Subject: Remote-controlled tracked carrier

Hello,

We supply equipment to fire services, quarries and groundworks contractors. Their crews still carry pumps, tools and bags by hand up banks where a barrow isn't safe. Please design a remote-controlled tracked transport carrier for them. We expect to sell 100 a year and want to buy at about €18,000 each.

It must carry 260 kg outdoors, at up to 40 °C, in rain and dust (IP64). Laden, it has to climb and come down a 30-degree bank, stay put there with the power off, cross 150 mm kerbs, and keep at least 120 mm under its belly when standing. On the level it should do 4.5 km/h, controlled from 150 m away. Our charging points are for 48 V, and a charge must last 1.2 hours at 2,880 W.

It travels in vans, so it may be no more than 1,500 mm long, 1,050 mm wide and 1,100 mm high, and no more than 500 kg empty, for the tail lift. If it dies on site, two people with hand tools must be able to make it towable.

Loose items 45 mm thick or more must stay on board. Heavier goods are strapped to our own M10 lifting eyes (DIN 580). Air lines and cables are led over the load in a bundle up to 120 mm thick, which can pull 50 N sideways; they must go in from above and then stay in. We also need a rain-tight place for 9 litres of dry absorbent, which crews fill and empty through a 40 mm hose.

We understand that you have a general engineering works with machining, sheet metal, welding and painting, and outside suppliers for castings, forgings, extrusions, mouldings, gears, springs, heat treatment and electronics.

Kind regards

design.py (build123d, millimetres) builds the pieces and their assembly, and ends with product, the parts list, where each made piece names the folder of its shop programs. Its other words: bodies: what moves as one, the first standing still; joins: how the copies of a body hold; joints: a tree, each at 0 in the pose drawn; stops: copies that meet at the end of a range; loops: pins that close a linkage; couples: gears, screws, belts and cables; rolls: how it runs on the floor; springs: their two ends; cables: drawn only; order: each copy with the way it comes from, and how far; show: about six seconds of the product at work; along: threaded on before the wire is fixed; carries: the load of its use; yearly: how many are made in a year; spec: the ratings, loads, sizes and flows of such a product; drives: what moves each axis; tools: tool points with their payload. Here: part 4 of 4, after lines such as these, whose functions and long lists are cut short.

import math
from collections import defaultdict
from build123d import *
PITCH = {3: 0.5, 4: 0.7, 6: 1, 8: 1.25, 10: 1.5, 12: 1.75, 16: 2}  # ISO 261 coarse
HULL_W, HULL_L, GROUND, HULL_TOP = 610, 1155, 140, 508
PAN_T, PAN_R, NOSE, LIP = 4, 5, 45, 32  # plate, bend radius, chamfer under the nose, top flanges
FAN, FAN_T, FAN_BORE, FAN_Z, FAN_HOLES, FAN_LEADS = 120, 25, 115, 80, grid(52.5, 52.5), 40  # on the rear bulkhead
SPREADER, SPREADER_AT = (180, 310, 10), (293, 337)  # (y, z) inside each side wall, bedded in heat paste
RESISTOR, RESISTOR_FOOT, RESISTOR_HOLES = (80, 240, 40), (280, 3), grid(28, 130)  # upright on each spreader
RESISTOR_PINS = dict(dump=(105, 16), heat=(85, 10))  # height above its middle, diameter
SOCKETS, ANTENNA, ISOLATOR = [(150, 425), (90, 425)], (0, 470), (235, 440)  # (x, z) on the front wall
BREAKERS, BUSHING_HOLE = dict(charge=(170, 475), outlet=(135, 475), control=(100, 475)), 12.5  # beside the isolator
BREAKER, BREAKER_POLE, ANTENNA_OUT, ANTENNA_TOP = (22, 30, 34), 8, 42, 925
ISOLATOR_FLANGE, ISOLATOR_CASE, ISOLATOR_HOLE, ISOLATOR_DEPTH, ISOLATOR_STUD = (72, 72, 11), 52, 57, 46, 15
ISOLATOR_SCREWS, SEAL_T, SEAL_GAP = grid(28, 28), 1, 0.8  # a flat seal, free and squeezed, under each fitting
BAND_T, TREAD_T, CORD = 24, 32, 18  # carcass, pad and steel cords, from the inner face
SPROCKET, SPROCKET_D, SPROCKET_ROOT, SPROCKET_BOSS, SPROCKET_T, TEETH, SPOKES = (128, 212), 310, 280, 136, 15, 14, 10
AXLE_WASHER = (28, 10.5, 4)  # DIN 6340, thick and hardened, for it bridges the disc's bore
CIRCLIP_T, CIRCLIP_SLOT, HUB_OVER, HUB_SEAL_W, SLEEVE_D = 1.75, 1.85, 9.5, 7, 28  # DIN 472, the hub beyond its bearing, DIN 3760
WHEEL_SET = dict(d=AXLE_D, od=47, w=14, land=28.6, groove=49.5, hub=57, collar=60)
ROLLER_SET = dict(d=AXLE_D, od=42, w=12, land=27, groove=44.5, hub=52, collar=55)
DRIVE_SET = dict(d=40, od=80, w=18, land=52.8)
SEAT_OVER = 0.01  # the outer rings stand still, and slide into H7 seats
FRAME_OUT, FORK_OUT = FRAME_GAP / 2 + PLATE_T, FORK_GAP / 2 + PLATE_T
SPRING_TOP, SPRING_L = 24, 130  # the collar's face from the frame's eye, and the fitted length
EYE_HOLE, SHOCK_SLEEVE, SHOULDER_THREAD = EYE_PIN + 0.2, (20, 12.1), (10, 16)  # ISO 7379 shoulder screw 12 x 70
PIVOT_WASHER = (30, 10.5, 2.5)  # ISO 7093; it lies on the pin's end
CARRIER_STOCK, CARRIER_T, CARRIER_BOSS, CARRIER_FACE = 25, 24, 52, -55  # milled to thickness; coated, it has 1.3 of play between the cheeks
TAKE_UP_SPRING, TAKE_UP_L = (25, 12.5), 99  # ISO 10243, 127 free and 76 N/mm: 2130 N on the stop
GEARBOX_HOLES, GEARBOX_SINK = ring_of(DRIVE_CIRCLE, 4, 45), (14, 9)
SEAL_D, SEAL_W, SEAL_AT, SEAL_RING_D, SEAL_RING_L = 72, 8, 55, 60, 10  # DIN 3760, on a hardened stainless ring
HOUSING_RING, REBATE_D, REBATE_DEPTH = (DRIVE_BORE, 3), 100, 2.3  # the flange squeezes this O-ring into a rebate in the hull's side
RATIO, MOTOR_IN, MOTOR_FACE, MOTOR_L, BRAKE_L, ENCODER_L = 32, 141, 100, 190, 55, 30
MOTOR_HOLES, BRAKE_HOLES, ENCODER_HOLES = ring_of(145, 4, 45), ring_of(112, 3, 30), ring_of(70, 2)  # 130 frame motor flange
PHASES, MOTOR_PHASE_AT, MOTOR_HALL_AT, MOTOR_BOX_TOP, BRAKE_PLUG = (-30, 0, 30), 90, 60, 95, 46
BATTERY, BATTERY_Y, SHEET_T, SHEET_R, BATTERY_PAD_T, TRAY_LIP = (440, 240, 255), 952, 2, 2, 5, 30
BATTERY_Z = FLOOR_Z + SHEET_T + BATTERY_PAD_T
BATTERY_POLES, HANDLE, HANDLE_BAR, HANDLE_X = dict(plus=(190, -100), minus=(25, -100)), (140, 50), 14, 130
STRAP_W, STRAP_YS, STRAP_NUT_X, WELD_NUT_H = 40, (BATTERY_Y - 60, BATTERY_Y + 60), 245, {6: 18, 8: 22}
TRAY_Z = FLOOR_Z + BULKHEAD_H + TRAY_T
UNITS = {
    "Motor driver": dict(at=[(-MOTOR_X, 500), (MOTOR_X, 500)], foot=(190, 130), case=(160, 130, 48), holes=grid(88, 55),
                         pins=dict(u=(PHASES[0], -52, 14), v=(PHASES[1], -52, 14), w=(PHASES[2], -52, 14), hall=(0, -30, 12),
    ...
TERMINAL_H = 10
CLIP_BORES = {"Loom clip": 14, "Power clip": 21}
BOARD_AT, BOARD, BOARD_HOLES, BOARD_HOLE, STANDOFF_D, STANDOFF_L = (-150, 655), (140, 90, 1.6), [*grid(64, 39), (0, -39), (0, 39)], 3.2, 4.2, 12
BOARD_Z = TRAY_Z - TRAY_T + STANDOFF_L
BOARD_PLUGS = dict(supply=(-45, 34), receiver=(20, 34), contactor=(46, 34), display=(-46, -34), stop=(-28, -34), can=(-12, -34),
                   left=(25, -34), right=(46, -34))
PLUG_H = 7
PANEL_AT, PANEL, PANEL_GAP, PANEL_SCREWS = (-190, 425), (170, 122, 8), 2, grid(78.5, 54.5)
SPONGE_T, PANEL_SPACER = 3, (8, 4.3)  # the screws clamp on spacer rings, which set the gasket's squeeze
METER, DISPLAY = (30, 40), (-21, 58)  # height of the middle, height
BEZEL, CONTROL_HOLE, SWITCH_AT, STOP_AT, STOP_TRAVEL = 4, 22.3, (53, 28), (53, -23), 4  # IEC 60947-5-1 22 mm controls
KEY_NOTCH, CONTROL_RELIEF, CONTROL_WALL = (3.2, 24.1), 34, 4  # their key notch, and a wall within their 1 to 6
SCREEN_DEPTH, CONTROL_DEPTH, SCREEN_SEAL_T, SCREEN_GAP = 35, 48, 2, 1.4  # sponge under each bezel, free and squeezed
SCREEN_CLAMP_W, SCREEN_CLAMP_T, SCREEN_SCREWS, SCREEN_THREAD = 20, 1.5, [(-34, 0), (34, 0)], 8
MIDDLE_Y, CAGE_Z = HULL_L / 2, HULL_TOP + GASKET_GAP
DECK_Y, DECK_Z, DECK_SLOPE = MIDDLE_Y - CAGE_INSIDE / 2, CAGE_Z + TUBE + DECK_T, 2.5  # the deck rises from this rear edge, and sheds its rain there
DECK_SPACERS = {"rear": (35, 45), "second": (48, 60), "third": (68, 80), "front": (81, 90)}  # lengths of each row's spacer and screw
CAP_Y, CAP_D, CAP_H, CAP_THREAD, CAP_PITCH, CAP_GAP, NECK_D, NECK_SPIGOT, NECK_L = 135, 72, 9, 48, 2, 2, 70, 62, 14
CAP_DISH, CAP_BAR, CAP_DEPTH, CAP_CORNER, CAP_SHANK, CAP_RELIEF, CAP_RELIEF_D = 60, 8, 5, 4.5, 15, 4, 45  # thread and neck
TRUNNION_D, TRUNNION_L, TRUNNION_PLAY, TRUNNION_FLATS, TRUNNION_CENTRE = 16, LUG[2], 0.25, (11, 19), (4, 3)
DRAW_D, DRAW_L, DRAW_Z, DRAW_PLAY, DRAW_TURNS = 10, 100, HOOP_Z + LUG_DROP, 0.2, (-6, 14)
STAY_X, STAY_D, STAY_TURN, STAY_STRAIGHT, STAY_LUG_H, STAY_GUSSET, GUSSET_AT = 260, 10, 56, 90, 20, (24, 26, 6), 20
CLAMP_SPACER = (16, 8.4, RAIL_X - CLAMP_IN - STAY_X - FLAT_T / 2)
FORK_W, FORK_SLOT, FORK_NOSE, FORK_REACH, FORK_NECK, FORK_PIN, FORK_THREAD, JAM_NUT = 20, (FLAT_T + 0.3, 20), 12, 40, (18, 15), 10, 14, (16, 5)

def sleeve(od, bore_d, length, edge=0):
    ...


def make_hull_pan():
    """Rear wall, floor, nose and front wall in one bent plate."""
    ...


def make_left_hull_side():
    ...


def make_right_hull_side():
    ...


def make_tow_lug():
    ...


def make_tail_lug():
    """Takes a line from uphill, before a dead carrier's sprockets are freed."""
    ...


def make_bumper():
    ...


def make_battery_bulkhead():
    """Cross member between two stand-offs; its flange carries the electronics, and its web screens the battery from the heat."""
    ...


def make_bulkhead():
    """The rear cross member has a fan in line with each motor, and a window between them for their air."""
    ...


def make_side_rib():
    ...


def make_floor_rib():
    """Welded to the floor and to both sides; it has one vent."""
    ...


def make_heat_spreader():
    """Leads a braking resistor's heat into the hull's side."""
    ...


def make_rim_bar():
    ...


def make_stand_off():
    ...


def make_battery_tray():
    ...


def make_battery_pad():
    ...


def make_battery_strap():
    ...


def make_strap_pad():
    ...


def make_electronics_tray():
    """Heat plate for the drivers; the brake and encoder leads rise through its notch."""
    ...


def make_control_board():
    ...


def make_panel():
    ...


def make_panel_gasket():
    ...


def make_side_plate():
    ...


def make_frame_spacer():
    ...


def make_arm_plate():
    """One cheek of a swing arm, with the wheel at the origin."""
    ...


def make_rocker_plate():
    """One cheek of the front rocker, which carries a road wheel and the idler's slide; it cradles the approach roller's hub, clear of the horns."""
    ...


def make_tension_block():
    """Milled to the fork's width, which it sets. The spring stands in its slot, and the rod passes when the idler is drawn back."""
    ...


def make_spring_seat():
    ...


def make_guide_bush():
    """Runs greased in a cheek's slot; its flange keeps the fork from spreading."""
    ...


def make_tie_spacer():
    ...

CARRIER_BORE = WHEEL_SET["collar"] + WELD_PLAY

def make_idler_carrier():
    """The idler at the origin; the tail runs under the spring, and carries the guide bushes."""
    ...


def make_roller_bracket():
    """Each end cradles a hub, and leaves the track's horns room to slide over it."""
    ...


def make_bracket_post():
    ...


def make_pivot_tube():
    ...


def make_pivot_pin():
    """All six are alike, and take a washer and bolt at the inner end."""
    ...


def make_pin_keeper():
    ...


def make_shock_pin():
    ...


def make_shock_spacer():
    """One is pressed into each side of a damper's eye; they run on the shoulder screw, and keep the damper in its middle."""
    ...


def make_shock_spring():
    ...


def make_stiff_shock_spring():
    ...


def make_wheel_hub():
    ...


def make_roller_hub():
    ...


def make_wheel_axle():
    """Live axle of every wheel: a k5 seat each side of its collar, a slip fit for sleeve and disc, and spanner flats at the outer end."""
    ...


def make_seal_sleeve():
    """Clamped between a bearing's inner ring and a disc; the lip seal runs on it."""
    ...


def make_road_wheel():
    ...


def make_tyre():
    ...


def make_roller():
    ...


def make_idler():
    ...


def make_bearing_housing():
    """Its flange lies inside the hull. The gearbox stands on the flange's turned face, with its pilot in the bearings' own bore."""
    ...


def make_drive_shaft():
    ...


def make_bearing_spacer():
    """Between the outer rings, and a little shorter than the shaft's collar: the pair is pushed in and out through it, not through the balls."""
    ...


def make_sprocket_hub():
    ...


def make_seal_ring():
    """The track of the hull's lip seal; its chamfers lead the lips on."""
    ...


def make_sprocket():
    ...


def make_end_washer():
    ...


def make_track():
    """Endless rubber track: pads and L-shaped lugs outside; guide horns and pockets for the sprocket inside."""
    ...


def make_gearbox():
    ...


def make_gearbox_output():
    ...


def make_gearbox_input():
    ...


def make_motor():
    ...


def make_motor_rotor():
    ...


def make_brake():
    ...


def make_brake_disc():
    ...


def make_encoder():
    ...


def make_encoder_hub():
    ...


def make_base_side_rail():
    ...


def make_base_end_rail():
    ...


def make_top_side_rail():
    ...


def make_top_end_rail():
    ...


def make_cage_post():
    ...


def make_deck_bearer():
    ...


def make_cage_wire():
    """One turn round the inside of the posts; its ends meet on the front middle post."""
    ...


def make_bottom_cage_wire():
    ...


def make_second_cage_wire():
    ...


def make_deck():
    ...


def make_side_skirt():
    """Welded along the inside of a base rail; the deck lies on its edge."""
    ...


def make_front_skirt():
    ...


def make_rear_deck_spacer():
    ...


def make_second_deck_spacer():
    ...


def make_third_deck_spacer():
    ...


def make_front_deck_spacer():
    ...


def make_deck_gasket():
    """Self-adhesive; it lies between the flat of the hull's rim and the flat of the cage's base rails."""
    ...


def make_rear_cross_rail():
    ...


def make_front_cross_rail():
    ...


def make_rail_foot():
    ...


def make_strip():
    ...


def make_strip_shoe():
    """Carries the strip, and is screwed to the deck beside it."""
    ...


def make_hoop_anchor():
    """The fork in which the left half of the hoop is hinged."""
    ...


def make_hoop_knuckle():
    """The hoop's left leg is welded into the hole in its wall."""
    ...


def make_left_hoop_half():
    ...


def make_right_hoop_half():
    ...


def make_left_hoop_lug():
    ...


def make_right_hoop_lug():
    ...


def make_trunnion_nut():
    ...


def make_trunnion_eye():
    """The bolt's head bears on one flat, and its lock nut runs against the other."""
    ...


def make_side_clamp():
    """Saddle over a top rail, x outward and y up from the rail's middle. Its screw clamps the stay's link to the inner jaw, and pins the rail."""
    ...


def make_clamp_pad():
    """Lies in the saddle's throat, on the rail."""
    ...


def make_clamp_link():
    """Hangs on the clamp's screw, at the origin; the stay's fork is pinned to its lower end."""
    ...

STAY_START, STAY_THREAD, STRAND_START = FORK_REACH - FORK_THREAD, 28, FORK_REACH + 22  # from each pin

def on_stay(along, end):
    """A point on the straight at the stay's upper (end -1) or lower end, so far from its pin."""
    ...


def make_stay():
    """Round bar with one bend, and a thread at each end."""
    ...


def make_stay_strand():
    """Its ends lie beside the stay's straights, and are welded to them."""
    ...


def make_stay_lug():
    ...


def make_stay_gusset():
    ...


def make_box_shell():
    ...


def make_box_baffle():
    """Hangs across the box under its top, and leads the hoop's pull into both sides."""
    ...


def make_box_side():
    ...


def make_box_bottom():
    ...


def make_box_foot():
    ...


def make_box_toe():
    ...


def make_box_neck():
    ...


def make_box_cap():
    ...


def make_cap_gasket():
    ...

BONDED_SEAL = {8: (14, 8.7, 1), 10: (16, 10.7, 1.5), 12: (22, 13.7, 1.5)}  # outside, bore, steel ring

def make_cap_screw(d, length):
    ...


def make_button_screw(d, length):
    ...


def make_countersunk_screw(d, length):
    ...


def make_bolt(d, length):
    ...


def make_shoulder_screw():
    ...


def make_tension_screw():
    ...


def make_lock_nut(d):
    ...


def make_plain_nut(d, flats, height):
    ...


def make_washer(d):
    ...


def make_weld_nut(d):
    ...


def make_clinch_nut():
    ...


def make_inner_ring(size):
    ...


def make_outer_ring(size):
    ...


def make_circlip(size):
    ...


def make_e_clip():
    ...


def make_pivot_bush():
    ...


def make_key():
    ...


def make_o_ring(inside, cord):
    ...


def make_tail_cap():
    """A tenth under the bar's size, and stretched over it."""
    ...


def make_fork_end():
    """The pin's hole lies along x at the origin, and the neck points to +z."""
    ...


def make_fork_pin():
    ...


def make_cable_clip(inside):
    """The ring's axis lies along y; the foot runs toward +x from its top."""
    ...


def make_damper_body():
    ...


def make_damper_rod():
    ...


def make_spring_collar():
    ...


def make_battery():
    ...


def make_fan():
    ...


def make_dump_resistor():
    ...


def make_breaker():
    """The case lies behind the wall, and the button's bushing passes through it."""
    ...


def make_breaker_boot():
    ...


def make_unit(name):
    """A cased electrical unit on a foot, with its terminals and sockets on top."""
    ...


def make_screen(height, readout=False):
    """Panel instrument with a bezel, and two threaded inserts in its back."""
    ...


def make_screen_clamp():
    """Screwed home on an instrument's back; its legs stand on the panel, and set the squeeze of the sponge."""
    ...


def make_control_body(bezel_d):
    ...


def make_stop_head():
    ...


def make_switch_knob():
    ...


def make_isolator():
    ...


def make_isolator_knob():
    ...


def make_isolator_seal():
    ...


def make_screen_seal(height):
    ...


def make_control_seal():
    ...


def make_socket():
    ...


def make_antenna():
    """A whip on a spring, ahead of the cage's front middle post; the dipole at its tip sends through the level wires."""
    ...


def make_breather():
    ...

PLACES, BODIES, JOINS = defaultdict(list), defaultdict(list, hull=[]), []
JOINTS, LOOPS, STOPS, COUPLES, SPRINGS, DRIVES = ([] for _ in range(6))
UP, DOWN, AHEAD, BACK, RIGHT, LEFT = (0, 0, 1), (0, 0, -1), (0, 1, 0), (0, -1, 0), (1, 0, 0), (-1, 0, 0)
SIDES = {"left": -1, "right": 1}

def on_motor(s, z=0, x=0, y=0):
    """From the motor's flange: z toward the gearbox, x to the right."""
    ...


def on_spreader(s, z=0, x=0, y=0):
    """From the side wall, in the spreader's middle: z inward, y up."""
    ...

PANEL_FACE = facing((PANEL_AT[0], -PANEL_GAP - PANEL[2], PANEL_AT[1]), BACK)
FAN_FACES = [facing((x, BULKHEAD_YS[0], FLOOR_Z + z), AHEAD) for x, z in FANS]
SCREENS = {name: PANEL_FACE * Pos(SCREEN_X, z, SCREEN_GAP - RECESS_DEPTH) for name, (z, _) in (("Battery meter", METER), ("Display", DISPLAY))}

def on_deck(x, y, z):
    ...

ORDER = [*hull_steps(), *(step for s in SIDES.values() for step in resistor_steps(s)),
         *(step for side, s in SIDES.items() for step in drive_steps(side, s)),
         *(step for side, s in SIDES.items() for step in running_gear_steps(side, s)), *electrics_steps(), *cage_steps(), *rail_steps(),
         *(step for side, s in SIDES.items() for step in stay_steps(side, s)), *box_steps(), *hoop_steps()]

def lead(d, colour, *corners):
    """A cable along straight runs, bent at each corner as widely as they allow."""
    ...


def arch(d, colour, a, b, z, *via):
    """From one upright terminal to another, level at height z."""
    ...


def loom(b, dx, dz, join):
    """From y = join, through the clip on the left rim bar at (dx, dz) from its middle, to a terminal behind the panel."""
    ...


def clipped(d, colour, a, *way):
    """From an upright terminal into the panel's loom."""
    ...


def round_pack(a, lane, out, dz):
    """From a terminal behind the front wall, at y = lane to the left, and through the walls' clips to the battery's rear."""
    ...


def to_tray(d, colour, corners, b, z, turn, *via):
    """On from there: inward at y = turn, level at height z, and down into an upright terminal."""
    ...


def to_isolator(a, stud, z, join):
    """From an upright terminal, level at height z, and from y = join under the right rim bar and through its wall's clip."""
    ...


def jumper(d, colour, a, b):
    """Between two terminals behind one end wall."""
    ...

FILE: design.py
def terminal(name, key, k=0):
    u = UNITS[name]
    return u["at"][k][0] + u["pins"][key][0], u["at"][k][1] + u["pins"][key][1], TRAY_Z + u["case"][2] + TERMINAL_H


def pole(key):
    return BATTERY_POLES[key][0], BATTERY_Y + BATTERY_POLES[key][1], BATTERY_Z + BATTERY[2] + TERMINAL_H


def plug(key):
    return BOARD_AT[0] + BOARD_PLUGS[key][0], BOARD_AT[1] + BOARD_PLUGS[key][1], BOARD_Z + BOARD[2] + PLUG_H


def behind_panel(x, z):
    return tuple((PANEL_FACE * Pos(x, z, SEAL_GAP - CONTROL_DEPTH)).position)


def behind_screen(name, dx=0):
    return tuple((SCREENS[name] * Pos(dx, 0, -SCREEN_DEPTH - TERMINAL_H)).position)


def behind_front(x, z, depth=30):
    return x, HULL_L + SEAL_GAP - depth, z


def breaker(name, way, dx=0):
    """Its upper terminal (way 1) is fed; the lower one gives."""
    x, z = BREAKERS[name]
    return x + dx, HULL_L - PAN_T - BREAKER[2] - TERMINAL_H, z + way * BREAKER_POLE


def fan_lead(k, s):
    return tuple((FAN_FACES[k] * Pos(s * FAN_LEADS, -FAN / 2 - TERMINAL_H, FAN_T / 2)).position)


def drive_leads(side, s):
    k, socket, level = int(s > 0), plug(side), 404 + 8 * s
    driver, spot = lambda key: terminal("Motor driver", key, k), lambda *place: tuple(on_motor(s, *place).position)
    top, brake_end, encoder_end = MOTOR_BOX_TOP + TERMINAL_H, -MOTOR_L - BRAKE_L - TERMINAL_H, -MOTOR_L - BRAKE_L - ENCODER_L - TERMINAL_H
    brake, encoder = spot(brake_end - 30, 0, BRAKE_PLUG), spot(encoder_end - 22)
    leads = [*(arch(8, "orange", spot(-MOTOR_PHASE_AT, dx, top), driver(key), 452) for dx, key in zip(PHASES, "uvw")),
             arch(6, "grey", spot(-MOTOR_HALL_AT, 0, top), driver("hall"), 468),
             lead(6, "grey", spot(encoder_end), encoder, (s * 22, *encoder[1:]), (s * 22, driver("encoder")[1], 445), (*driver("encoder")[:2], 445), driver("encoder")),
             lead(5, "black", spot(brake_end, 0, BRAKE_PLUG), brake, (s * 8, *brake[1:]), (s * 8, brake[1], level),
                  (s * 8, 592 + 6 * s, level), (socket[0] + 45, 592 + 6 * s, level), (*socket[:2], level), socket)]
    for key, d, colour, x, z in (("dump", 7, "brown", 216, 470), ("heat", 5, "grey", 204, 456)):
        a = tuple(on_spreader(s, SPREADER[2] + RESISTOR[2] + TERMINAL_H, 0, RESISTOR_PINS[key][0]).position)
        leads.append(lead(d, colour, a, (s * x, *a[1:]), (s * x, 500, z), (*driver(key)[:2], z), driver(key)))
    return leads


SWITCH_IN, SWITCH_OUT, METER_TAP = (behind_panel(SWITCH_AT[0] + dx, SWITCH_AT[1] + dz) for dx, dz in ((4, 0), (-4, 0), (4, -5)))
LOAD_STUD = behind_front(ISOLATOR[0] + ISOLATOR_STUD, ISOLATOR[1] + 8, ISOLATOR_DEPTH - TERMINAL_H / 2)
FEED = breaker("charge", 1, 2.5)

# 48 V (39 to 54.6), 140 A peak: battery, 200 A fuse, isolator, contactor and both drivers on 25 mm2; the return passes the shunt.
# All else hangs behind the isolator too, on three breakers that are reset from outside; each return passes the shunt:
# - control, 15 A, 1.5 mm2: the meter, and through the power switch the first 24 V converter;
# - outlet, 15 A, 1.5 mm2: the second 24 V converter and the 12 V one, 10 A each and short-circuit proof, which feed the outlet alone;
# - charge, 30 A, 4 mm2: the charge socket. The pack charges with the isolator on and the power switch off, and the meter counts it.
# 24 V, 3.5 A: from the first converter to the control board (3 A) and both fans (0.25 A each).
# 5 V, 0.5 A: from the control board to its controller, the receiver and the display.
# Each motor: three 16 mm2 phases and a Hall and thermistor lead from its driver. Each encoder: its driver's input.
# Each dump resistor: its driver's chopper, on 2 x 4 mm2. Above 54.6 V it takes the braking current that a full or cold pack refuses.
# Its thermistor and cut-out have a four-core lead to that driver. With spreader and wall it has 6 kJ/K and gives off 6 W/K.
# The controller slows a descent until the drivers feed back 1.5 kW at most, or 1 kW while the choppers work. At 40 C outside, that brings
# the resistors to 110 C in 10 minutes; it then slows to 500 W, which holds them there with the hull's air 26 K up.
# Should a cut-out open, at 150 C, its driver reports it, and the carrier stops on its brakes.
# Each brake (1.25 A) and the contactor's coil (0.25 A): a switched output of the control board, on a two-core lead.
# The stop button's closed contact feeds those three outputs: pressing it opens the contactor and applies both brakes.
# Each coil is clamped at 50 V, so the brakes bite in about 50 ms; so they do when the isolator or the power switch is opened.
# CAN runs from the control board to the left driver, and on to the right one and the tilt sensor, which terminates it.
# That shielded four-core lead also feeds the sensor: 24 V from the board, behind a resettable 0.2 A fuse, looped through both drivers' plugs.
# The meter reads the shunt.
# At 2880 W the motors, gearboxes, brakes, drivers and converters lose some 700 W, and laden on level ground some 300 W.
# The fans blow along the motors and back along the hull's 2.7 m2 of steel, which gives off about 22 W/K: at 2880 W the air inside
# rises some 22 K in 1.2 h, and some 24 K in the 1.5 h that a new pack lasts. The drivers cut back on the motors' thermistors.
CABLES = [
    arch(10, "red", pole("plus"), terminal("Fuse holder", "a"), 450),
    to_isolator(terminal("Fuse holder", "b"), -1, 470, 815),
    to_isolator(terminal("Contactor", "a"), 1, 452, 690),
    arch(10, "red", terminal("Contactor", "b"), terminal("Motor driver", "plus", 1), 458),
    arch(10, "red", terminal("Contactor", "c"), terminal("Motor driver", "plus", 0), 460),
    arch(10, "black", pole("minus"), terminal("Shunt", "a"), 450),
    arch(10, "black", terminal("Shunt", "b"), terminal("Motor driver", "minus", 1), 482),
    arch(10, "black", terminal("Shunt", "c"), terminal("Motor driver", "minus", 0), 460),
    *(cable for side, s in SIDES.items() for cable in drive_leads(side, s)),
    lead(4, "red", LOAD_STUD, (*LOAD_STUD[:2], FEED[2]), (LOAD_STUD[0] - 30, FEED[1] - 25, FEED[2]), (FEED[0], FEED[1] - 25, FEED[2]), FEED),
    jumper(4, "red", breaker("charge", 1, -2.5), breaker("outlet", 1, 2.5)),
    jumper(4, "red", breaker("outlet", 1, -2.5), breaker("control", 1)),
    jumper(4, "red", breaker("charge", -1), behind_front(SOCKETS[0][0] + 4, SOCKETS[0][1])),
    to_tray(4, "black", round_pack(behind_front(SOCKETS[0][0] - 4, SOCKETS[0][1]), 1094, 4.5, -1.8), terminal("Shunt", "charge"), 438, 820, (-40, 820)),
    lead(3, "red", *round_pack(breaker("control", -1), 1094, -3.6, 3), (-255, 780, 478), (-222, 470, 482), *loom(SWITCH_IN, 4.6, 2, 420)),
    clipped(3, "red", terminal("Converter 24 V", "plus"), SWITCH_OUT, 1.3, 3.6, 700),
    jumper(3, "red", METER_TAP, behind_screen("Battery meter", 4.4)),
    arch(3, "black", terminal("Shunt", "control"), terminal("Converter 24 V", "minus"), 440),
    to_tray(3, "red", round_pack(breaker("outlet", -1), 1088, 3.6, 3), terminal("Converter 24 V", "plus", 1), 452, 815),
    arch(3, "black", terminal("Shunt", "outlet"), terminal("Converter 24 V", "minus", 1), 425),
    arch(5, "black", terminal("Converter 24 V", "link", 1), terminal("Converter 12 V", "feed"), 472, (-60, 740)),
    lead(4, "black", terminal("Converter 24 V", "spare"), (*terminal("Converter 24 V", "spare")[:2], 425), (-275, 760, 425), (-275, 760, 325),
         (*fan_lead(0, -1)[:2], 325), fan_lead(0, -1)),
    arch(4, "black", fan_lead(0, 1), fan_lead(1, -1), 325),
    arch(5, "black", terminal("Converter 24 V", "out"), plug("supply"), 425),
    arch(5, "black", plug("contactor"), terminal("Contactor", "coil"), 442),
    arch(4, "grey", plug("receiver"), terminal("Radio receiver", "signal"), 410, (-100, 665)),
    arch(5, "violet", plug("can"), terminal("Motor driver", "can", 0), 440),
    arch(5, "violet", terminal("Motor driver", "link", 0), terminal("Motor driver", "can", 1), 440),
    arch(5, "violet", terminal("Motor driver", "link", 1), terminal("Tilt sensor", "can"), 436, (175, 508), (178, 560)),
    clipped(5, "yellow", plug("stop"), behind_panel(*STOP_AT), 2.7, -2.9, 480),
    clipped(5, "grey", plug("display"), behind_screen("Display"), -2.7, -2.9, 560),
    clipped(5, "grey", terminal("Shunt", "sense"), behind_screen("Battery meter"), -3.2, 2.6, 805),
    to_tray(3, "black", round_pack(behind_front(*ANTENNA, 22), 1120, 0, 3.6), terminal("Radio receiver", "antenna"), 488, 820, (-45, 820)),
    to_tray(5, "black", round_pack(behind_front(SOCKETS[1][0] + 4, SOCKETS[1][1]), 1101, 0.5, -4.3), terminal("Converter 12 V", "out"), 432, 735, (180, 735)),
    to_tray(5, "black", round_pack(behind_front(SOCKETS[1][0] - 4, SOCKETS[1][1]), 1108, -4, -1.8), terminal("Converter 24 V", "spare", 1), 443, 800),
]

if __name__ == "__main__":
    def copies(name, piece):
        return [at * piece for at in PLACES[name]]

    assembly = Compound(children=[
        *copies("Hull pan", make_hull_pan()),  # Hull pan
        *copies("Left hull side", make_left_hull_side()),  # Left hull side
        *copies("Right hull side", make_right_hull_side()),  # Right hull side
        *copies("Tow lug", make_tow_lug()),  # Tow lug
        *copies("Tail lug", make_tail_lug()),  # Tail lug
        *copies("Bumper", make_bumper()),  # Bumper
        *copies("Bulkhead", make_bulkhead()),  # Bulkhead
        *copies("Battery bulkhead", make_battery_bulkhead()),  # Battery bulkhead
        *copies("Side rib", make_side_rib()),  # Side rib
        *copies("Floor rib", make_floor_rib()),  # Floor rib
        *copies("Heat spreader", make_heat_spreader()),  # Heat spreader
        *copies("Rim bar", make_rim_bar()),  # Rim bar
        *copies("Stand-off", make_stand_off()),  # Stand-off
        *copies("Battery tray", make_battery_tray()),  # Battery tray
        *copies("Battery pad", make_battery_pad()),  # Battery pad
        *copies("Battery strap", make_battery_strap()),  # Battery strap
        *copies("Strap pad", make_strap_pad()),  # Strap pad
        *copies("Electronics tray", make_electronics_tray()),  # Electronics tray
        *copies("Control board", make_control_board()),  # Control board
        *copies("Panel", make_panel()),  # Panel
        *copies("Panel gasket", make_panel_gasket()),  # Panel gasket
        *copies("Side plate", make_side_plate()),  # Side plate
        *copies("Arm plate", make_arm_plate()),  # Arm plate
        *copies("Rocker plate", make_rocker_plate()),  # Rocker plate
        *copies("Tension block", make_tension_block()),  # Tension block
        *copies("Idler carrier", make_idler_carrier()),  # Idler carrier
        *copies("Spring seat", make_spring_seat()),  # Spring seat
        *copies("Guide bush", make_guide_bush()),  # Guide bush
        *copies("Tie spacer", make_tie_spacer()),  # Tie spacer
        *copies("Roller bracket", make_roller_bracket()),  # Roller bracket
        *copies("Bracket post", make_bracket_post()),  # Bracket post
        *copies("Pivot tube", make_pivot_tube()),  # Pivot tube
        *copies("Wheel hub", make_wheel_hub()),  # Wheel hub
        *copies("Roller hub", make_roller_hub()),  # Roller hub
        *copies("Frame spacer", make_frame_spacer()),  # Frame spacer
        *copies("Pivot pin", make_pivot_pin()),  # Pivot pin
        *copies("Pin keeper", make_pin_keeper()),  # Pin keeper
        *copies("Shock pin", make_shock_pin()),  # Shock pin

        *copies("Shock spacer", make_shock_spacer()),  # Shock spacer
        *copies("Shock spring", make_shock_spring()),  # Shock spring
        *copies("Stiff shock spring", make_stiff_shock_spring()),  # Stiff shock spring
        *copies("Wheel axle", make_wheel_axle()),  # Wheel axle
        *copies("Seal sleeve", make_seal_sleeve()),  # Seal sleeve
        *copies("Road wheel", make_road_wheel()),  # Road wheel
        *copies("Roller", make_roller()),  # Roller
        *copies("Idler", make_idler()),  # Idler
        *copies("Tyre", make_tyre()),  # Tyre
        *copies("Bearing housing", make_bearing_housing()),  # Bearing housing
        *copies("Drive shaft", make_drive_shaft()),  # Drive shaft
        *copies("Bearing spacer", make_bearing_spacer()),  # Bearing spacer
        *copies("Sprocket hub", make_sprocket_hub()),  # Sprocket hub
        *copies("Seal ring", make_seal_ring()),  # Seal ring
        *copies("Sprocket", make_sprocket()),  # Sprocket
        *copies("End washer", make_end_washer()),  # End washer
        *copies("Base side rail", make_base_side_rail()),  # Base side rail
        *copies("Base end rail", make_base_end_rail()),  # Base end rail
        *copies("Top side rail", make_top_side_rail()),  # Top side rail
        *copies("Top end rail", make_top_end_rail()),  # Top end rail
        *copies("Cage post", make_cage_post()),  # Cage post
        *copies("Deck bearer", make_deck_bearer()),  # Deck bearer
        *copies("Cage wire", make_cage_wire()),  # Cage wire
        *copies("Second cage wire", make_second_cage_wire()),  # Second cage wire
        *copies("Bottom cage wire", make_bottom_cage_wire()),  # Bottom cage wire
        *copies("Deck", make_deck()),  # Deck
        *copies("Side skirt", make_side_skirt()),  # Side skirt
        *copies("Front skirt", make_front_skirt()),  # Front skirt
        *copies("Rear deck spacer", make_rear_deck_spacer()),  # Rear deck spacer
        *copies("Second deck spacer", make_second_deck_spacer()),  # Second deck spacer
        *copies("Third deck spacer", make_third_deck_spacer()),  # Third deck spacer
        *copies("Front deck spacer", make_front_deck_spacer()),  # Front deck spacer
        *copies("Deck gasket", make_deck_gasket()),  # Deck gasket
        *copies("Rear cross rail", make_rear_cross_rail()),  # Rear cross rail
        *copies("Front cross rail", make_front_cross_rail()),  # Front cross rail
        *copies("Rail foot", make_rail_foot()),  # Rail foot
        *copies("Strip", make_strip()),  # Strip
        *copies("Strip shoe", make_strip_shoe()),  # Strip shoe
        *copies("Hoop anchor", make_hoop_anchor()),  # Hoop anchor
        *copies("Hoop knuckle", make_hoop_knuckle()),  # Hoop knuckle
        *copies("Left hoop half", make_left_hoop_half()),  # Left hoop half
        *copies("Right hoop half", make_right_hoop_half()),  # Right hoop half
        *copies("Left hoop lug", make_left_hoop_lug()),  # Left hoop lug
        *copies("Right hoop lug", make_right_hoop_lug()),  # Right hoop lug
        *copies("Trunnion nut", make_trunnion_nut()),  # Trunnion nut
        *copies("Trunnion eye", make_trunnion_eye()),  # Trunnion eye
        *copies("Hoop pin", make_shock_pin()),  # Hoop pin
        *copies("Side clamp", make_side_clamp()),  # Side clamp
        *copies("Clamp pad", make_clamp_pad()),  # Clamp pad
        *copies("Clamp link", make_clamp_link()),  # Clamp link
        *copies("Stay", make_stay()),  # Stay
        *copies("Stay strand", make_stay_strand()),  # Stay strand
        *copies("Stay lug", make_stay_lug()),  # Stay lug
        *copies("Stay gusset", make_stay_gusset()),  # Stay gusset
        *copies("Box shell", make_box_shell()),  # Box shell
        *copies("Box side", make_box_side()),  # Box side
        *copies("Box baffle", make_box_baffle()),  # Box baffle
        *copies("Box bottom", make_box_bottom()),  # Box bottom
        *copies("Box foot", make_box_foot()),  # Box foot
        *copies("Box toe", make_box_toe()),  # Box toe
        *copies("Box neck", make_box_neck()),  # Box neck
        *copies("Box cap", make_box_cap()),  # Box cap
        *copies("Cap gasket", make_cap_gasket()),  # Cap gasket
        *copies("Track", make_track()),  # Track
        *copies("Gearbox", make_gearbox()),  # Gearbox
        *copies("Gearbox output", make_gearbox_output()),  # Gearbox output
        *copies("Gearbox input", make_gearbox_input()),  # Gearbox input
        *copies("Motor", make_motor()),  # Motor
        *copies("Motor rotor", make_motor_rotor()),  # Motor rotor
        *copies("Brake", make_brake()),  # Brake
        *copies("Brake disc", make_brake_disc()),  # Brake disc
        *copies("Encoder", make_encoder()),  # Encoder
        *copies("Encoder hub", make_encoder_hub()),  # Encoder hub
        *copies("Drive bearing inner ring", make_inner_ring(DRIVE_SET)),  # Drive bearing inner ring
        *copies("Drive bearing outer ring", make_outer_ring(DRIVE_SET)),  # Drive bearing outer ring
        *copies("Wheel bearing inner ring", make_inner_ring(WHEEL_SET)),  # Wheel bearing inner ring
        *copies("Wheel bearing outer ring", make_outer_ring(WHEEL_SET)),  # Wheel bearing outer ring
        *copies("Roller bearing inner ring", make_inner_ring(ROLLER_SET)),  # Roller bearing inner ring
        *copies("Roller bearing outer ring", make_outer_ring(ROLLER_SET)),  # Roller bearing outer ring
        *copies("Wheel circlip", make_circlip(WHEEL_SET)),  # Wheel circlip
        *copies("Roller circlip", make_circlip(ROLLER_SET)),  # Roller circlip
        *copies("Wheel seal", sleeve(WHEEL_SET["od"] + SEAT_OVER, SLEEVE_D, HUB_SEAL_W, 0.5)),  # Wheel seal
        *copies("Roller seal", sleeve(ROLLER_SET["od"] + SEAT_OVER, SLEEVE_D, HUB_SEAL_W, 0.5)),  # Roller seal
        *copies("Shaft seal", sleeve(SEAL_D, SEAL_RING_D, SEAL_W, 0.5)),  # Shaft seal
        *copies("Housing O-ring", make_o_ring(*HOUSING_RING)),  # Housing O-ring
        *copies("Drive key", make_key()),  # Drive key
        *copies("Pivot bush", make_pivot_bush()),  # Pivot bush
        *copies("Damper body", make_damper_body()),  # Damper body
        *copies("Damper rod", make_damper_rod()),  # Damper rod
        *copies("Spring collar", make_spring_collar()),  # Spring collar
        *copies("Take-up spring", sleeve(*TAKE_UP_SPRING, TAKE_UP_L)),  # Take-up spring
        *copies("Battery", make_battery()),  # Battery
        *copies("Motor driver", make_unit("Motor driver")),  # Motor driver
        *copies("Dump resistor", make_dump_resistor()),  # Dump resistor
        *copies("Fan", make_fan()),  # Fan
        *copies("Fuse holder", make_unit("Fuse holder")),  # Fuse holder
        *copies("Breaker", make_breaker()),  # Breaker
        *copies("Charge breaker", make_breaker()),  # Charge breaker
        *copies("Breaker boot", make_breaker_boot()),  # Breaker boot
        *copies("Isolator", make_isolator()),  # Isolator
        *copies("Isolator knob", make_isolator_knob()),  # Isolator knob
        *copies("Contactor", make_unit("Contactor")),  # Contactor
        *copies("Shunt", make_unit("Shunt")),  # Shunt
        *copies("Converter 24 V", make_unit("Converter 24 V")),  # Converter 24 V
        *copies("Converter 12 V", make_unit("Converter 12 V")),  # Converter 12 V
        *copies("Radio receiver", make_unit("Radio receiver")),  # Radio receiver
        *copies("Tilt sensor", make_unit("Tilt sensor")),  # Tilt sensor
        *copies("Battery meter", make_screen(METER[1], readout=True)),  # Battery meter
        *copies("Display", make_screen(DISPLAY[1])),  # Display
        *copies("Screen clamp", make_screen_clamp()),  # Screen clamp
        *copies("Power switch", make_control_body(34)),  # Power switch
        *copies("Switch knob", make_switch_knob()),  # Switch knob
        *copies("Stop button", make_control_body(28)),  # Stop button
        *copies("Stop button head", make_stop_head()),  # Stop button head
        *copies("Charge socket", make_socket()),  # Charge socket
        *copies("Outlet socket", make_socket()),  # Outlet socket
        *copies("Antenna", make_antenna()),  # Antenna
        *copies("Breather", make_breather()),  # Breather
        *copies("Isolator seal", make_isolator_seal()),  # Isolator seal
        *copies("Battery meter seal", make_screen_seal(METER[1])),  # Battery meter seal
        *copies("Display seal", make_screen_seal(DISPLAY[1])),  # Display seal
        *copies("Control seal", make_control_seal()),  # Control seal
        *copies("Seal 22", sleeve(28, 22, SEAL_T)),  # Seal 22
        *copies("Seal 16", sleeve(28, 16, SEAL_T)),  # Seal 16
        *copies("Seal 12", sleeve(20, 12, SEAL_T)),  # Seal 12
        *copies("Bonded seal M8", sleeve(*BONDED_SEAL[8])),  # Bonded seal M8
        *copies("Bonded seal M10", sleeve(*BONDED_SEAL[10])),  # Bonded seal M10
        *copies("Bonded seal M12", sleeve(*BONDED_SEAL[12])),  # Bonded seal M12
        *copies("Panel spacer", sleeve(*PANEL_SPACER, PANEL_GAP)),  # Panel spacer
        *copies("Loom clip", make_cable_clip(CLIP_BORES["Loom clip"])),  # Loom clip
        *copies("Power clip", make_cable_clip(CLIP_BORES["Power clip"])),  # Power clip
        *copies("Nut M22", make_plain_nut(22, 25, 9)),  # Nut M22
        *copies("Antenna nut", make_plain_nut(12, 18, 6)),  # Antenna nut
        *copies("Breather nut", make_plain_nut(16, 24, 8)),  # Breather nut
        *copies("Weld nut M8", make_weld_nut(8)),  # Weld nut M8
        *copies("Weld nut M6", make_weld_nut(6)),  # Weld nut M6
        *copies("Clinch nut", make_clinch_nut()),  # Clinch nut
        *copies("Board standoff", sleeve(STANDOFF_D, 3, STANDOFF_L)),  # Board standoff
        *copies("E-clip", make_e_clip()),  # E-clip
        *copies("Tail cap", make_tail_cap()),  # Tail cap
        *copies("Fork end", make_fork_end()),  # Fork end
        *copies("Fork pin", make_fork_pin()),  # Fork pin
        *copies("Fork nut", make_plain_nut(STAY_D, *JAM_NUT)),  # Fork nut
        *copies("Clamp spacer", sleeve(*CLAMP_SPACER)),  # Clamp spacer
        *copies("Draw bolt", make_button_screw(DRAW_D, DRAW_L)),  # Draw bolt
        *copies("Draw bolt nut", make_lock_nut(DRAW_D)),  # Draw bolt nut
        *copies("Wheel washer", sleeve(*AXLE_WASHER)),  # Wheel washer
        *copies("Pivot washer", sleeve(*PIVOT_WASHER)),  # Pivot washer
        *copies("Washer M10", make_washer(10)),  # Washer M10
        *copies("Washer M16", make_washer(16)),  # Washer M16
        *copies("Lock nut M10", make_lock_nut(10)),  # Lock nut M10
        *copies("Tension nut", make_lock_nut(12)),  # Tension nut
        *copies("Wheel bolt, thread lock", make_bolt(10, 25)),  # Wheel bolt, thread lock
        *copies("Pivot bolt, thread lock", make_bolt(10, 25)),  # Pivot bolt, thread lock
        *copies("Tie bolt", make_bolt(10, 60)),  # Tie bolt
        *copies("Bolt M12, thread lock", make_bolt(12, 30)),  # Bolt M12, thread lock
        *copies("Tension screw, thread lock", make_tension_screw()),  # Tension screw, thread lock
        *copies("Frame bolt, thread lock", make_bolt(16, 110)),  # Frame bolt, thread lock
        *copies("Screw M3, thread lock", make_cap_screw(3, 8)),  # Screw M3, thread lock
        *copies("Screen screw, nylon patch", make_cap_screw(3, 8)),  # Screen screw, nylon patch
        *copies("Unit screw, thread lock", make_cap_screw(4, 10)),  # Unit screw, thread lock
        *copies("Fan screw, thread lock", make_cap_screw(4, 30)),  # Fan screw, thread lock
        *copies("Keeper screw, thread lock", make_cap_screw(6, 10)),  # Keeper screw, thread lock
        *copies("Resistor screw, thread lock", make_cap_screw(6, 12)),  # Resistor screw, thread lock
        *copies("Tray screw, thread lock", make_cap_screw(6, 16)),  # Tray screw, thread lock
        *copies("Brake screw, thread lock", make_cap_screw(6, 65)),  # Brake screw, thread lock
        *copies("Strap screw, thread lock", make_cap_screw(8, 16)),  # Strap screw, thread lock
        *copies("Flange screw, thread lock", make_cap_screw(8, 25)),  # Flange screw, thread lock
        *copies("Gearbox screw, thread lock", make_cap_screw(8, 20)),  # Gearbox screw, thread lock
        *copies("Housing screw, thread lock", make_cap_screw(10, 20)),  # Housing screw, thread lock
        *copies("Clamp screw, thread lock", make_bolt(8, 60)),  # Clamp screw, thread lock
        *copies("Shock screw", make_shoulder_screw()),  # Shock screw
        *copies("Sprocket screw, thread lock", make_cap_screw(10, 30)),  # Sprocket screw, thread lock
        *copies("Panel screw, thread lock", make_button_screw(4, 16)),  # Panel screw, thread lock
        *copies("Box screw, thread lock", make_button_screw(6, 35)),  # Box screw, thread lock
        *copies("Rear deck screw", make_button_screw(8, DECK_SPACERS["rear"][1])),  # Rear deck screw
        *copies("Second deck screw", make_button_screw(8, DECK_SPACERS["second"][1])),  # Second deck screw
        *copies("Third deck screw", make_button_screw(8, DECK_SPACERS["third"][1])),  # Third deck screw
        *copies("Front deck screw", make_button_screw(8, DECK_SPACERS["front"][1])),  # Front deck screw
        *copies("Rail screw, thread lock", make_countersunk_screw(8, 35)),  # Rail screw, thread lock
    ])


def made(folder, material, finish, **more):
    return {"folder": folder, "material": material, "finish": finish, **more}


def bought(name, finish=None, grams=None, **more):
    return {key: value for key, value in {"bought": name, "finish": finish, "grams": grams, **more}.items() if value}


def seal(name):
    return bought(name, "black rubber", 1, material="rubber EPDM")


def thread(male, d, pitch, z0, z1, at=(0, 0)):
    return {"male": male, "d": d, "pitch": pitch, "from": [*at, z0], "to": [*at, z1]}


def run(turns, **bump):
    return {"roll": turns * 2 * math.pi * (SPROCKET_ROOT / 2 + CORD), **{f"{side} sprocket": 360 * turns for side in SIDES},
            **{f"{side} {arm} arm": bump.get(arm, 0) for side in SIDES for arm in ("front", "middle", "rear")}}


S235, S355, STAINLESS, ALU = "mild steel S235", "structural steel S355", "stainless steel 304", "aluminium 6061-T6"
SPONGE = "foam"  # closed-cell EPDM
GREY, GREEN, YELLOW, BLACK = "#4a4a4c paint", "#5c9a4a paint", "#e6c45c paint", "#232325 paint"
ZINC, YELLOW_ZINC, BLACK_ZINC, ANODISED = "zinc steel", "#d9b548 paint", "black zinc flake", "black anodised aluminium"
GEARBOX = "right-angle planetary gearbox 32:1, size 115, 300 N m rated, 480 N m peak, hollow output 40"
MOTOR = "brushless DC motor 48 V 3 kW 3000 rpm, 130 frame, with Hall sensors and thermistor"
BRAKE = "spring-applied brake 9 N m, 24 V 30 W"
ENCODER = "hollow-shaft incremental encoder 2500 lines, 5 V"
DAMPER = "hydraulic coil-over damper 192 x 45, with bump and rebound stops"
MAIN_SWITCH = "battery isolator switch 60 V 300 A, flange mounted, IP66"
SWITCH = "rotary power switch 22 mm, 60 V 20 A, IP65"
STOP = "emergency stop button 22 mm, latching, normally closed, 24 V 6 A, IP65"
ADAPTER_THREADS = [{"male": False, "d": 8, "pitch": 1.25, "from": [x, MOTOR_FACE, z - MOTOR_IN], "to": [x, MOTOR_FACE - 16, z - MOTOR_IN]} for x, z in MOTOR_HOLES]
STAY_THREADS = [{"male": True, "d": STAY_D, "pitch": PITCH[STAY_D], "from": [*on_stay(STAY_START, end), 0], "to": [*on_stay(STAY_START + STAY_THREAD, end), 0]} for end in (-1, 1)]
SCREEN_INSERTS = [thread(False, 3, 0.5, -SCREEN_DEPTH, SCREEN_THREAD - SCREEN_DEPTH, p) for p in SCREEN_SCREWS]

product = {
    "name": "Remote-controlled tracked transport carrier",
    "yearly": 100,
    "pieces": {
        "Hull pan": made("hull_pan", S355, GREY),
        "Left hull side": made("left_hull_side", S355, GREY),
        "Right hull side": made("right_hull_side", S355, GREY),
        "Tow lug": made("tow_lug", S355, GREY),
        "Tail lug": made("tail_lug", S355, GREY),
        "Bumper": made("bumper", S235, GREY),
        "Bulkhead": made("bulkhead", S235, GREY),
        "Battery bulkhead": made("battery_bulkhead", S235, GREY),
        "Side rib": made("side_rib", S235, GREY),
        "Floor rib": made("floor_rib", S355, GREY),
        "Heat spreader": made("heat_spreader", "aluminium 5052-H32", "aluminium"),
        "Rim bar": made("rim_bar", S235, GREY),
        "Stand-off": made("stand_off", S235, GREY),
        "Battery tray": made("battery_tray", S235, GREY),
        "Battery pad": made("battery_pad", "rubber EPDM", "black rubber"),
        "Battery strap": made("battery_strap", S235, ZINC),
        "Strap pad": made("strap_pad", SPONGE, "black rubber"),
        "Electronics tray": made("electronics_tray", "aluminium 5052-H32", "aluminium"),
        "Control board": made("control_board", "FR4", "green"),
        "Panel": made("panel", ALU, "#55575a paint"),
        "Panel gasket": made("panel_gasket", SPONGE, "black rubber"),
        "Side plate": made("side_plate", S355, BLACK),
        "Arm plate": made("arm_plate", S355, BLACK),
        "Rocker plate": made("rocker_plate", S355, BLACK),
        "Tension block": made("tension_block", S355, BLACK),
        "Idler carrier": made("idler_carrier", S355, BLACK, threads=[{"male": False, "d": 12, "pitch": PITCH[12], "from": [CARRIER_FACE, 0, 0], "to": [-CARRIER_BORE / 2, 0, 0]}]),
        "Spring seat": made("spring_seat", S355, ZINC),
        "Guide bush": made("guide_bush", "alloy steel 42CrMo4", ZINC),
        "Tie spacer": made("tie_spacer", S235, ZINC),
        "Roller bracket": made("roller_bracket", S355, BLACK),
        "Bracket post": made("bracket_post", S355, BLACK),
        "Pivot tube": made("pivot_tube", S355, BLACK),
        "Wheel hub": made("wheel_hub", S355, BLACK),
        "Roller hub": made("roller_hub", S355, BLACK),
        "Frame spacer": made("frame_spacer", S235, ZINC),
        "Pivot pin": made("pivot_pin", STAINLESS, "stainless steel"),
        "Pin keeper": made("pin_keeper", STAINLESS, "stainless steel"),
        "Shock pin": made("shock_pin", STAINLESS, "stainless steel"),
        "Shock spacer": made("shock_spacer", "phosphor bronze", "bronze"),
        "Shock spring": made("shock_spring", "spring steel", BLACK),
        "Stiff shock spring": made("stiff_shock_spring", "spring steel", BLACK),
        "Wheel axle": made("wheel_axle", "steel C45", ZINC),
        "Seal sleeve": made("seal_sleeve", STAINLESS, "stainless steel"),
        "Road wheel": made("road_wheel", ALU, ANODISED),
        "Roller": made("roller", ALU, ANODISED),
        "Idler": made("idler", ALU, ANODISED),
        "Tyre": made("tyre", "rubber NR", "black rubber"),
        "Bearing housing": made("bearing_housing", S355, BLACK),
        "Drive shaft": made("drive_shaft", "alloy steel 42CrMo4", "blackened steel"),
        "Bearing spacer": made("bearing_spacer", S355, ZINC),
        "Sprocket hub": made("sprocket_hub", "steel C45", BLACK),
        "Seal ring": made("seal_ring", "stainless steel 420", "stainless steel"),
        "Sprocket": made("sprocket", "wear steel 450 HB", BLACK),
        "End washer": made("end_washer", S355, ZINC),
        "Base side rail": made("base_side_rail", S235, GREEN),
        "Base end rail": made("base_end_rail", S235, GREEN),
        "Top side rail": made("top_side_rail", S235, GREEN),
        "Top end rail": made("top_end_rail", S235, GREEN),
        "Cage post": made("cage_post", S235, GREEN),
        "Deck bearer": made("deck_bearer", S235, GREEN),
        "Cage wire": made("cage_wire", S235, GREEN),
        "Second cage wire": made("second_cage_wire", S235, GREEN),
        "Bottom cage wire": made("bottom_cage_wire", S235, GREEN),
        "Deck": made("deck", S235, GREEN),
        "Side skirt": made("side_skirt", S235, GREEN),
        "Front skirt": made("front_skirt", S235, GREEN),
        "Rear deck spacer": made("rear_deck_spacer", S235, GREEN),
        "Second deck spacer": made("second_deck_spacer", S235, GREEN),
        "Third deck spacer": made("third_deck_spacer", S235, GREEN),
        "Front deck spacer": made("front_deck_spacer", S235, GREEN),
        "Deck gasket": made("deck_gasket", SPONGE, "black rubber"),
        "Rear cross rail": made("rear_cross_rail", S235, YELLOW),
        "Front cross rail": made("front_cross_rail", S235, YELLOW),
        "Rail foot": made("rail_foot", S235, YELLOW),
        "Strip": made("strip", S235, YELLOW),
        "Strip shoe": made("strip_shoe", S235, YELLOW),
        "Hoop anchor": made("hoop_anchor", S235, YELLOW),
        "Hoop knuckle": made("hoop_knuckle", S235, YELLOW),
        "Left hoop half": made("left_hoop_half", S355, YELLOW),
        "Right hoop half": made("right_hoop_half", S355, YELLOW),
        "Left hoop lug": made("left_hoop_lug", S355, YELLOW),
        "Right hoop lug": made("right_hoop_lug", S355, YELLOW),
        "Trunnion nut": made("trunnion_nut", "steel C45", YELLOW, threads=[{"male": False, "d": DRAW_D, "pitch": PITCH[DRAW_D], "from": [-TRUNNION_D / 2, 0, 0], "to": [TRUNNION_D / 2, 0, 0]}]),
        "Trunnion eye": made("trunnion_eye", "steel C45", YELLOW),
        "Hoop pin": made("hoop_pin", STAINLESS, YELLOW),
        "Side clamp": made("side_clamp", S235, YELLOW),
        "Clamp pad": made("clamp_pad", "rubber EPDM", "black rubber"),
        "Clamp link": made("clamp_link", S235, YELLOW),
        "Stay": made("stay", S355, YELLOW, threads=STAY_THREADS),
        "Stay strand": made("stay_strand", S235, YELLOW),
        "Stay lug": made("stay_lug", S235, YELLOW),
        "Stay gusset": made("stay_gusset", S235, YELLOW),
        "Box shell": made("box_shell", S235, YELLOW),
        "Box side": made("box_side", S235, YELLOW),
        "Box baffle": made("box_baffle", S235, YELLOW),
        "Box bottom": made("box_bottom", S235, YELLOW),
        "Box foot": made("box_foot", S235, YELLOW),
        "Box toe": made("box_toe", S235, YELLOW),
        "Box neck": made("box_neck", S235, YELLOW, threads=[thread(False, CAP_THREAD, CAP_PITCH, 0, -NECK_L)]),
        "Box cap": made("box_cap", ALU, YELLOW, threads=[thread(True, CAP_THREAD, CAP_PITCH, -CAP_RELIEF, -CAP_SHANK)]),
        "Cap gasket": made("cap_gasket", SPONGE, "black rubber"),
        "Track": bought("endless rubber track 150 x 71 x 42, steel cords", "#3b3b3d rubber", 19000, material="rubber"),
        "Gearbox": bought(GEARBOX, "#2f5f9e paint", 9500, threads=[*(thread(False, 8, 1.25, 0, -18, p) for p in GEARBOX_HOLES), *ADAPTER_THREADS]),
        "Gearbox output": bought(GEARBOX, "steel", 1500),
        "Gearbox input": bought(GEARBOX, "steel", 600),
        "Motor": bought(MOTOR, "#1e1e20 paint", 8200, threads=[thread(False, 6, 1, -MOTOR_L, -MOTOR_L + 14, p) for p in BRAKE_HOLES]),
        "Motor rotor": bought(MOTOR, "steel", 3800),
        "Brake": bought(BRAKE, "zinc steel", 2300, threads=[thread(False, 3, 0.5, -BRAKE_L, -BRAKE_L + 9, p) for p in ENCODER_HOLES]),
        "Brake disc": bought(BRAKE, "steel", 300),
        "Encoder": bought(ENCODER, "black plastic", 170),
        "Encoder hub": bought(ENCODER, "stainless steel", 40),
        "Drive bearing inner ring": bought("ball bearing 6208-2RS 40 x 80 x 18", "steel", 120),
        "Drive bearing outer ring": bought("ball bearing 6208-2RS 40 x 80 x 18", "steel", 250),
        "Wheel bearing inner ring": bought("ball bearing 6204-2RS 20 x 47 x 14", "steel", 36),
        "Wheel bearing outer ring": bought("ball bearing 6204-2RS 20 x 47 x 14", "steel", 70),
        "Roller bearing inner ring": bought("ball bearing 6004-2RS 20 x 42 x 12", "steel", 24),
        "Roller bearing outer ring": bought("ball bearing 6004-2RS 20 x 42 x 12", "steel", 45),
        "Wheel circlip": bought("circlip DIN 472 47 x 1.75", "blackened steel", 6, material="spring steel", flexible=True),
        "Roller circlip": bought("circlip DIN 472 42 x 1.75", "blackened steel", 5, material="spring steel", flexible=True),
        "Wheel seal": bought("double-lip shaft seal DIN 3760 AS 28 x 47 x 7", "black rubber", 14, material="rubber NBR"),
        "Roller seal": bought("double-lip shaft seal DIN 3760 AS 28 x 42 x 7", "black rubber", 11, material="rubber NBR"),
        "Shaft seal": bought("double-lip shaft seal DIN 3760 AS 60 x 72 x 8", "black rubber", 25, material="rubber NBR"),
        "Housing O-ring": bought("ORING 92x3", material="rubber NBR"),
        "Drive key": bought("parallel key DIN 6885 A 12 x 8 x 80", "steel", 58),
        "Pivot bush": bought("flanged self-lubricating bronze bush 25 x 28 x 22", "bronze", 28, material="phosphor bronze"),
        "Damper body": bought(DAMPER, "#1e1e20 paint", 300, threads=[thread(True, 30, 1.5, 14, 40)]),
        "Damper rod": bought(DAMPER, "chrome", 180),
        "Spring collar": bought("spring preload ring M30x1.5", "#2f5f9e paint", 25, threads=[thread(False, 30, 1.5, SPRING_TOP - 8, SPRING_TOP)]),
        "Take-up spring": bought("die spring ISO 10243 25 x 12.5 x 127, extra heavy, 76 N/mm", YELLOW, 230, material="spring steel"),
        "Battery": bought("ternary lithium battery pack 48 V 90 Ah, 200 A, with protection board, thermistors, plug-in poles for load and charge, and two handles", "#2a4f86 paint", 30000),
        "Motor driver": bought("brushless motor driver 48 V, 75 A rated, 100 A peak, with precharge, brake chopper, Hall, encoder, thermistor and CAN inputs", "aluminium", 1900),
        "Dump resistor": bought("aluminium-housed braking resistor 1.5 ohm 500 W on a heat sink, with thermistor and thermal cut-out", "aluminium", 1400),
        "Fan": bought("fan 120 x 120 x 25, 24 V 6 W", "black plastic", 180, material="PBT-GF30"),
        "Fuse holder": bought("fuse holder with ANL fuse 80 V 200 A", "black plastic", 250),
        "Breaker": bought("thermal circuit breaker 65 V DC 15 A, push to reset", "black plastic", 25, threads=[thread(True, 12, 1, 0, 12)]),
        "Charge breaker": bought("thermal circuit breaker 65 V DC 30 A, push to reset", "black plastic", 25, threads=[thread(True, 12, 1, 0, 12)]),
        "Breaker boot": bought("panel nut M12x1 with sealing boot, IP66", "black plastic", 6, threads=[thread(False, 12, 1, 0, 8)]),
        "Isolator": bought(MAIN_SWITCH, "black plastic", 300, material="PA6-GF30"),
        "Isolator knob": bought(MAIN_SWITCH, "red plastic", 30, material="PA6-GF30"),
        "Contactor": bought("sealed DC contactor 200 A, coil 24 V 6 W", "black plastic", 450),
        "Shunt": bought("current shunt 200 A 75 mV on an insulated base", "brass", 250),
        "Converter 24 V": bought("DC converter 48 V to 24 V 10 A, short-circuit proof", "aluminium", 300),
        "Converter 12 V": bought("DC converter 48 V to 12 V 10 A, short-circuit proof", "aluminium", 300),
        "Radio receiver": bought("radio receiver 2.4 GHz 5 V, SBUS, failsafe, with a socket for an external antenna", "black plastic", 20),
        "Tilt sensor": bought("two-axis inclinometer 24 V 0.5 W, gyro-compensated, CAN, with bus termination", "aluminium", 90),
        "Battery meter": bought("panel battery meter 48 V with shunt input, IP65 front", "#4a504e plastic", 70, material="PC", threads=SCREEN_INSERTS),
        "Display": bought("panel LCD display 5 V, serial, IP65 front", "#7b7f63 plastic", 110, material="PC", threads=SCREEN_INSERTS),
        "Screen clamp": bought("panel mounting bracket, sold with the meter and the display", ZINC, 35),
        "Power switch": bought(SWITCH, "black plastic", 45, threads=[thread(True, 22, 1, -CONTROL_WALL, -20)]),
        "Switch knob": bought(SWITCH, "#2c2c2e plastic", 10),
        "Stop button": bought(STOP, "black plastic", 45, threads=[thread(True, 22, 1, -CONTROL_WALL, -20)]),
        "Stop button head": bought(STOP, "#c8283a plastic", 10),
        "Charge socket": bought("charge socket 60 V 25 A, keyed, IP67, with cap", "black plastic", 50, threads=[thread(True, 22, 1, 0, -14)]),
        "Outlet socket": bought("outlet socket 12 V and 24 V 10 A, keyed, IP67, with cap", "black plastic", 50, threads=[thread(True, 22, 1, 0, -14)]),
        "Antenna": bought("bulkhead whip antenna 2.4 GHz, 455 long, raised dipole on a spring base", "black plastic", 140, threads=[thread(True, 12, 1.75, 0, -14)]),
        "Breather": bought("membrane breather vent M16x1.5, IP67", "brass", 90, material="brass", threads=[thread(True, 16, 1.5, 0, -13)]),
        "Isolator seal": seal("flange gasket 72 x 72 x 1, sold with the isolator"),
        "Battery meter seal": bought("sponge bezel gasket 100 x 40 x 2, sold with the meter", "black rubber", 1, material=SPONGE),
        "Display seal": bought("sponge bezel gasket 100 x 58 x 2, sold with the display", "black rubber", 1, material=SPONGE),
        "Control seal": seal("flat seal 22 x 28 x 1 with key notch, sold with the control"),
        "Seal 22": seal("flat seal 22 x 28 x 1"),
        "Seal 16": seal("flat seal 16 x 28 x 1"),
        "Seal 12": seal("flat seal 12 x 20 x 1"),
        "Bonded seal M8": bought("bonded seal M8, 8.7 x 14 x 1, steel ring with an NBR lip", ZINC, 1),
        "Bonded seal M10": bought("bonded seal M10, 10.7 x 16 x 1.5, steel ring with an NBR lip", ZINC, 1),
        "Bonded seal M12": bought("bonded seal M12, 13.7 x 22 x 1.5, steel ring with an NBR lip", ZINC, 2),
        "Panel spacer": bought("spacer ring 4.3 x 8 x 2", "stainless steel", 0.6),
        "Loom clip": bought("rubber-lined P-clip DIN 3016, 14 x 12", ZINC, 8),

        "Power clip": bought("rubber-lined P-clip DIN 3016, 21 x 12", ZINC, 11),
        "Nut M22": bought("panel nut M22x1", "zinc steel", 11, threads=[thread(False, 22, 1, 0, 9)]),
        "Antenna nut": bought("ISO4035 M12"),
        "Breather nut": bought("ISO4035 M16x1.5"),
        "Weld nut M8": bought("blind weld nut M8", "steel", 45, material=S235, threads=[thread(False, 8, 1.25, 0, 4 - WELD_NUT_H[8])]),
        "Weld nut M6": bought("blind weld nut M6", "steel", 22, material=S235, threads=[thread(False, 6, 1, 0, 4 - WELD_NUT_H[6])]),
        "Clinch nut": bought("CLINCH M6"),
        "Board standoff": bought("STANDOFF M3x12"),
        "E-clip": bought("DIN6799 9", BLACK_ZINC, material="spring steel"),
        "Tail cap": bought("push-on rubber end cap 8 x 32", "black rubber", 2, material="rubber EPDM"),
        "Fork end": bought("fork end DIN 71752 G 10 x 20, M10", YELLOW_ZINC, 74, threads=[thread(False, STAY_D, PITCH[STAY_D], FORK_SLOT[1], FORK_REACH)]),
        "Fork pin": bought("grooved pin 10 x 25 for a DIN 71752 fork end", YELLOW_ZINC, 18),
        "Fork nut": bought("ISO4035 M10", YELLOW_ZINC),
        "Clamp spacer": bought("spacer sleeve 8.4 x 16 x 8", BLACK_ZINC, 9),
        "Draw bolt": bought("ISO7380 M10x100", YELLOW_ZINC, 68),  # threaded up to its head, which lies flush in the lug
        "Draw bolt nut": bought("ISO7040 M10", YELLOW_ZINC, 11),
        "Wheel washer": bought("hardened washer DIN 6340 M10, 10.5 x 28 x 4", "zinc steel", 17),
        "Pivot washer": bought("large washer ISO 7093 M10", "zinc steel", 12),
        "Washer M10": bought("ISO7089 M10"),
        "Washer M16": bought("thick washer DIN 7349 M16, 17 x 40 x 6", ZINC, 48),
        "Lock nut M10": bought("ISO7040 M10"),
        "Tension nut": bought("ISO7040 M12"),
        "Wheel bolt, thread lock": bought("ISO4017 M10x25"),
        "Pivot bolt, thread lock": bought("ISO4017 M10x25"),
        "Tie bolt": bought("ISO4017 M10x60", BLACK_ZINC),
        "Bolt M12, thread lock": bought("ISO4017 M12x30"),
        "Tension screw, thread lock": bought("ROD M12x180"),
        "Frame bolt, thread lock": bought("ISO4017 M16x110"),
        "Screw M3, thread lock": bought("ISO4762 M3x8"),
        "Screen screw, nylon patch": bought("ISO4762 M3x8"),  # liquid thread lock would crack the polycarbonate
        "Unit screw, thread lock": bought("ISO4762 M4x10"),
        "Fan screw, thread lock": bought("ISO4762 M4x30"),
        "Keeper screw, thread lock": bought("ISO4762 M6x10", ZINC),
        "Resistor screw, thread lock": bought("ISO4762 M6x12"),
        "Tray screw, thread lock": bought("ISO4762 M6x16"),
        "Brake screw, thread lock": bought("ISO4762 M6x65"),
        "Strap screw, thread lock": bought("ISO4762 M8x16"),
        "Flange screw, thread lock": bought("ISO4762 M8x25", BLACK_ZINC),
        "Gearbox screw, thread lock": bought("ISO4762 M8x20"),
        "Housing screw, thread lock": bought("ISO4762 M10x20", BLACK_ZINC),
        "Clamp screw, thread lock": bought("ISO4017 M8x60", YELLOW_ZINC),
        "Shock screw": bought("shoulder screw ISO 7379 12 x 70, M10, 12.9", BLACK_ZINC, 85,
                              threads=[thread(True, 10, PITCH[10], -2 * FRAME_OUT, -2 * FRAME_OUT - SHOULDER_THREAD[1])]),
        "Sprocket screw, thread lock": bought("ISO4762 M10x30", ZINC),
        "Panel screw, thread lock": bought("ISO7380 M4x16", BLACK_ZINC),
        "Box screw, thread lock": bought("ISO7380 M6x35", YELLOW_ZINC),
        "Rear deck screw": bought("ISO7380 M8x45", GREEN),
        "Second deck screw": bought("ISO7380 M8x60", GREEN),
        "Third deck screw": bought("ISO7380 M8x80", GREEN),
        "Front deck screw": bought("ISO7380 M8x90", GREEN),
        "Rail screw, thread lock": bought("ISO10642 M8x35", YELLOW_ZINC),
    },
    "bodies": dict(BODIES),
    "joins": JOINS,
    "joints": JOINTS,
    "loops": LOOPS,
    "stops": STOPS,
    "couples": COUPLES,
    "springs": SPRINGS,
    "drives": DRIVES,
    "rolls": {"along": list(AHEAD), "wheels": []},  # it runs on its tracks, and no wheel touches the floor
    "tools": [{"on": "Deck-1", "at": list(on_deck(0, MIDDLE_Y, DECK_Z).position), "payload_kg": 260}],
    "carries": [{"on": ["Deck-1"], "newtons": 2550}],
    "cables": CABLES,
    "order": ORDER,
    "show": [{"move": {"draw bolt": 4 * 360, "isolator": 90, "power switch": 90}, "seconds": 0.6},
             {"move": run(1), "seconds": 1.5},
             {"move": run(1.25, front=2), "seconds": 0.5, "steady": True},
             {"move": run(1.5, middle=10), "seconds": 0.5, "steady": True},
             {"move": run(1.75, rear=10), "seconds": 0.5, "steady": True},
             {"move": run(2), "seconds": 0.6},
             {"move": {"left sprocket": 900, "right sprocket": 540}, "seconds": 1},
             {"move": run(0), "seconds": 2}],
    "spec": {"grams": 390000, "size": [945, 1310, 940], "volts": 48, "watts": 2880, "ip": 64, "run_hours": 1.2, "use": "vehicle, outdoor"},  # 940 over the cage; the hoop stands higher
}
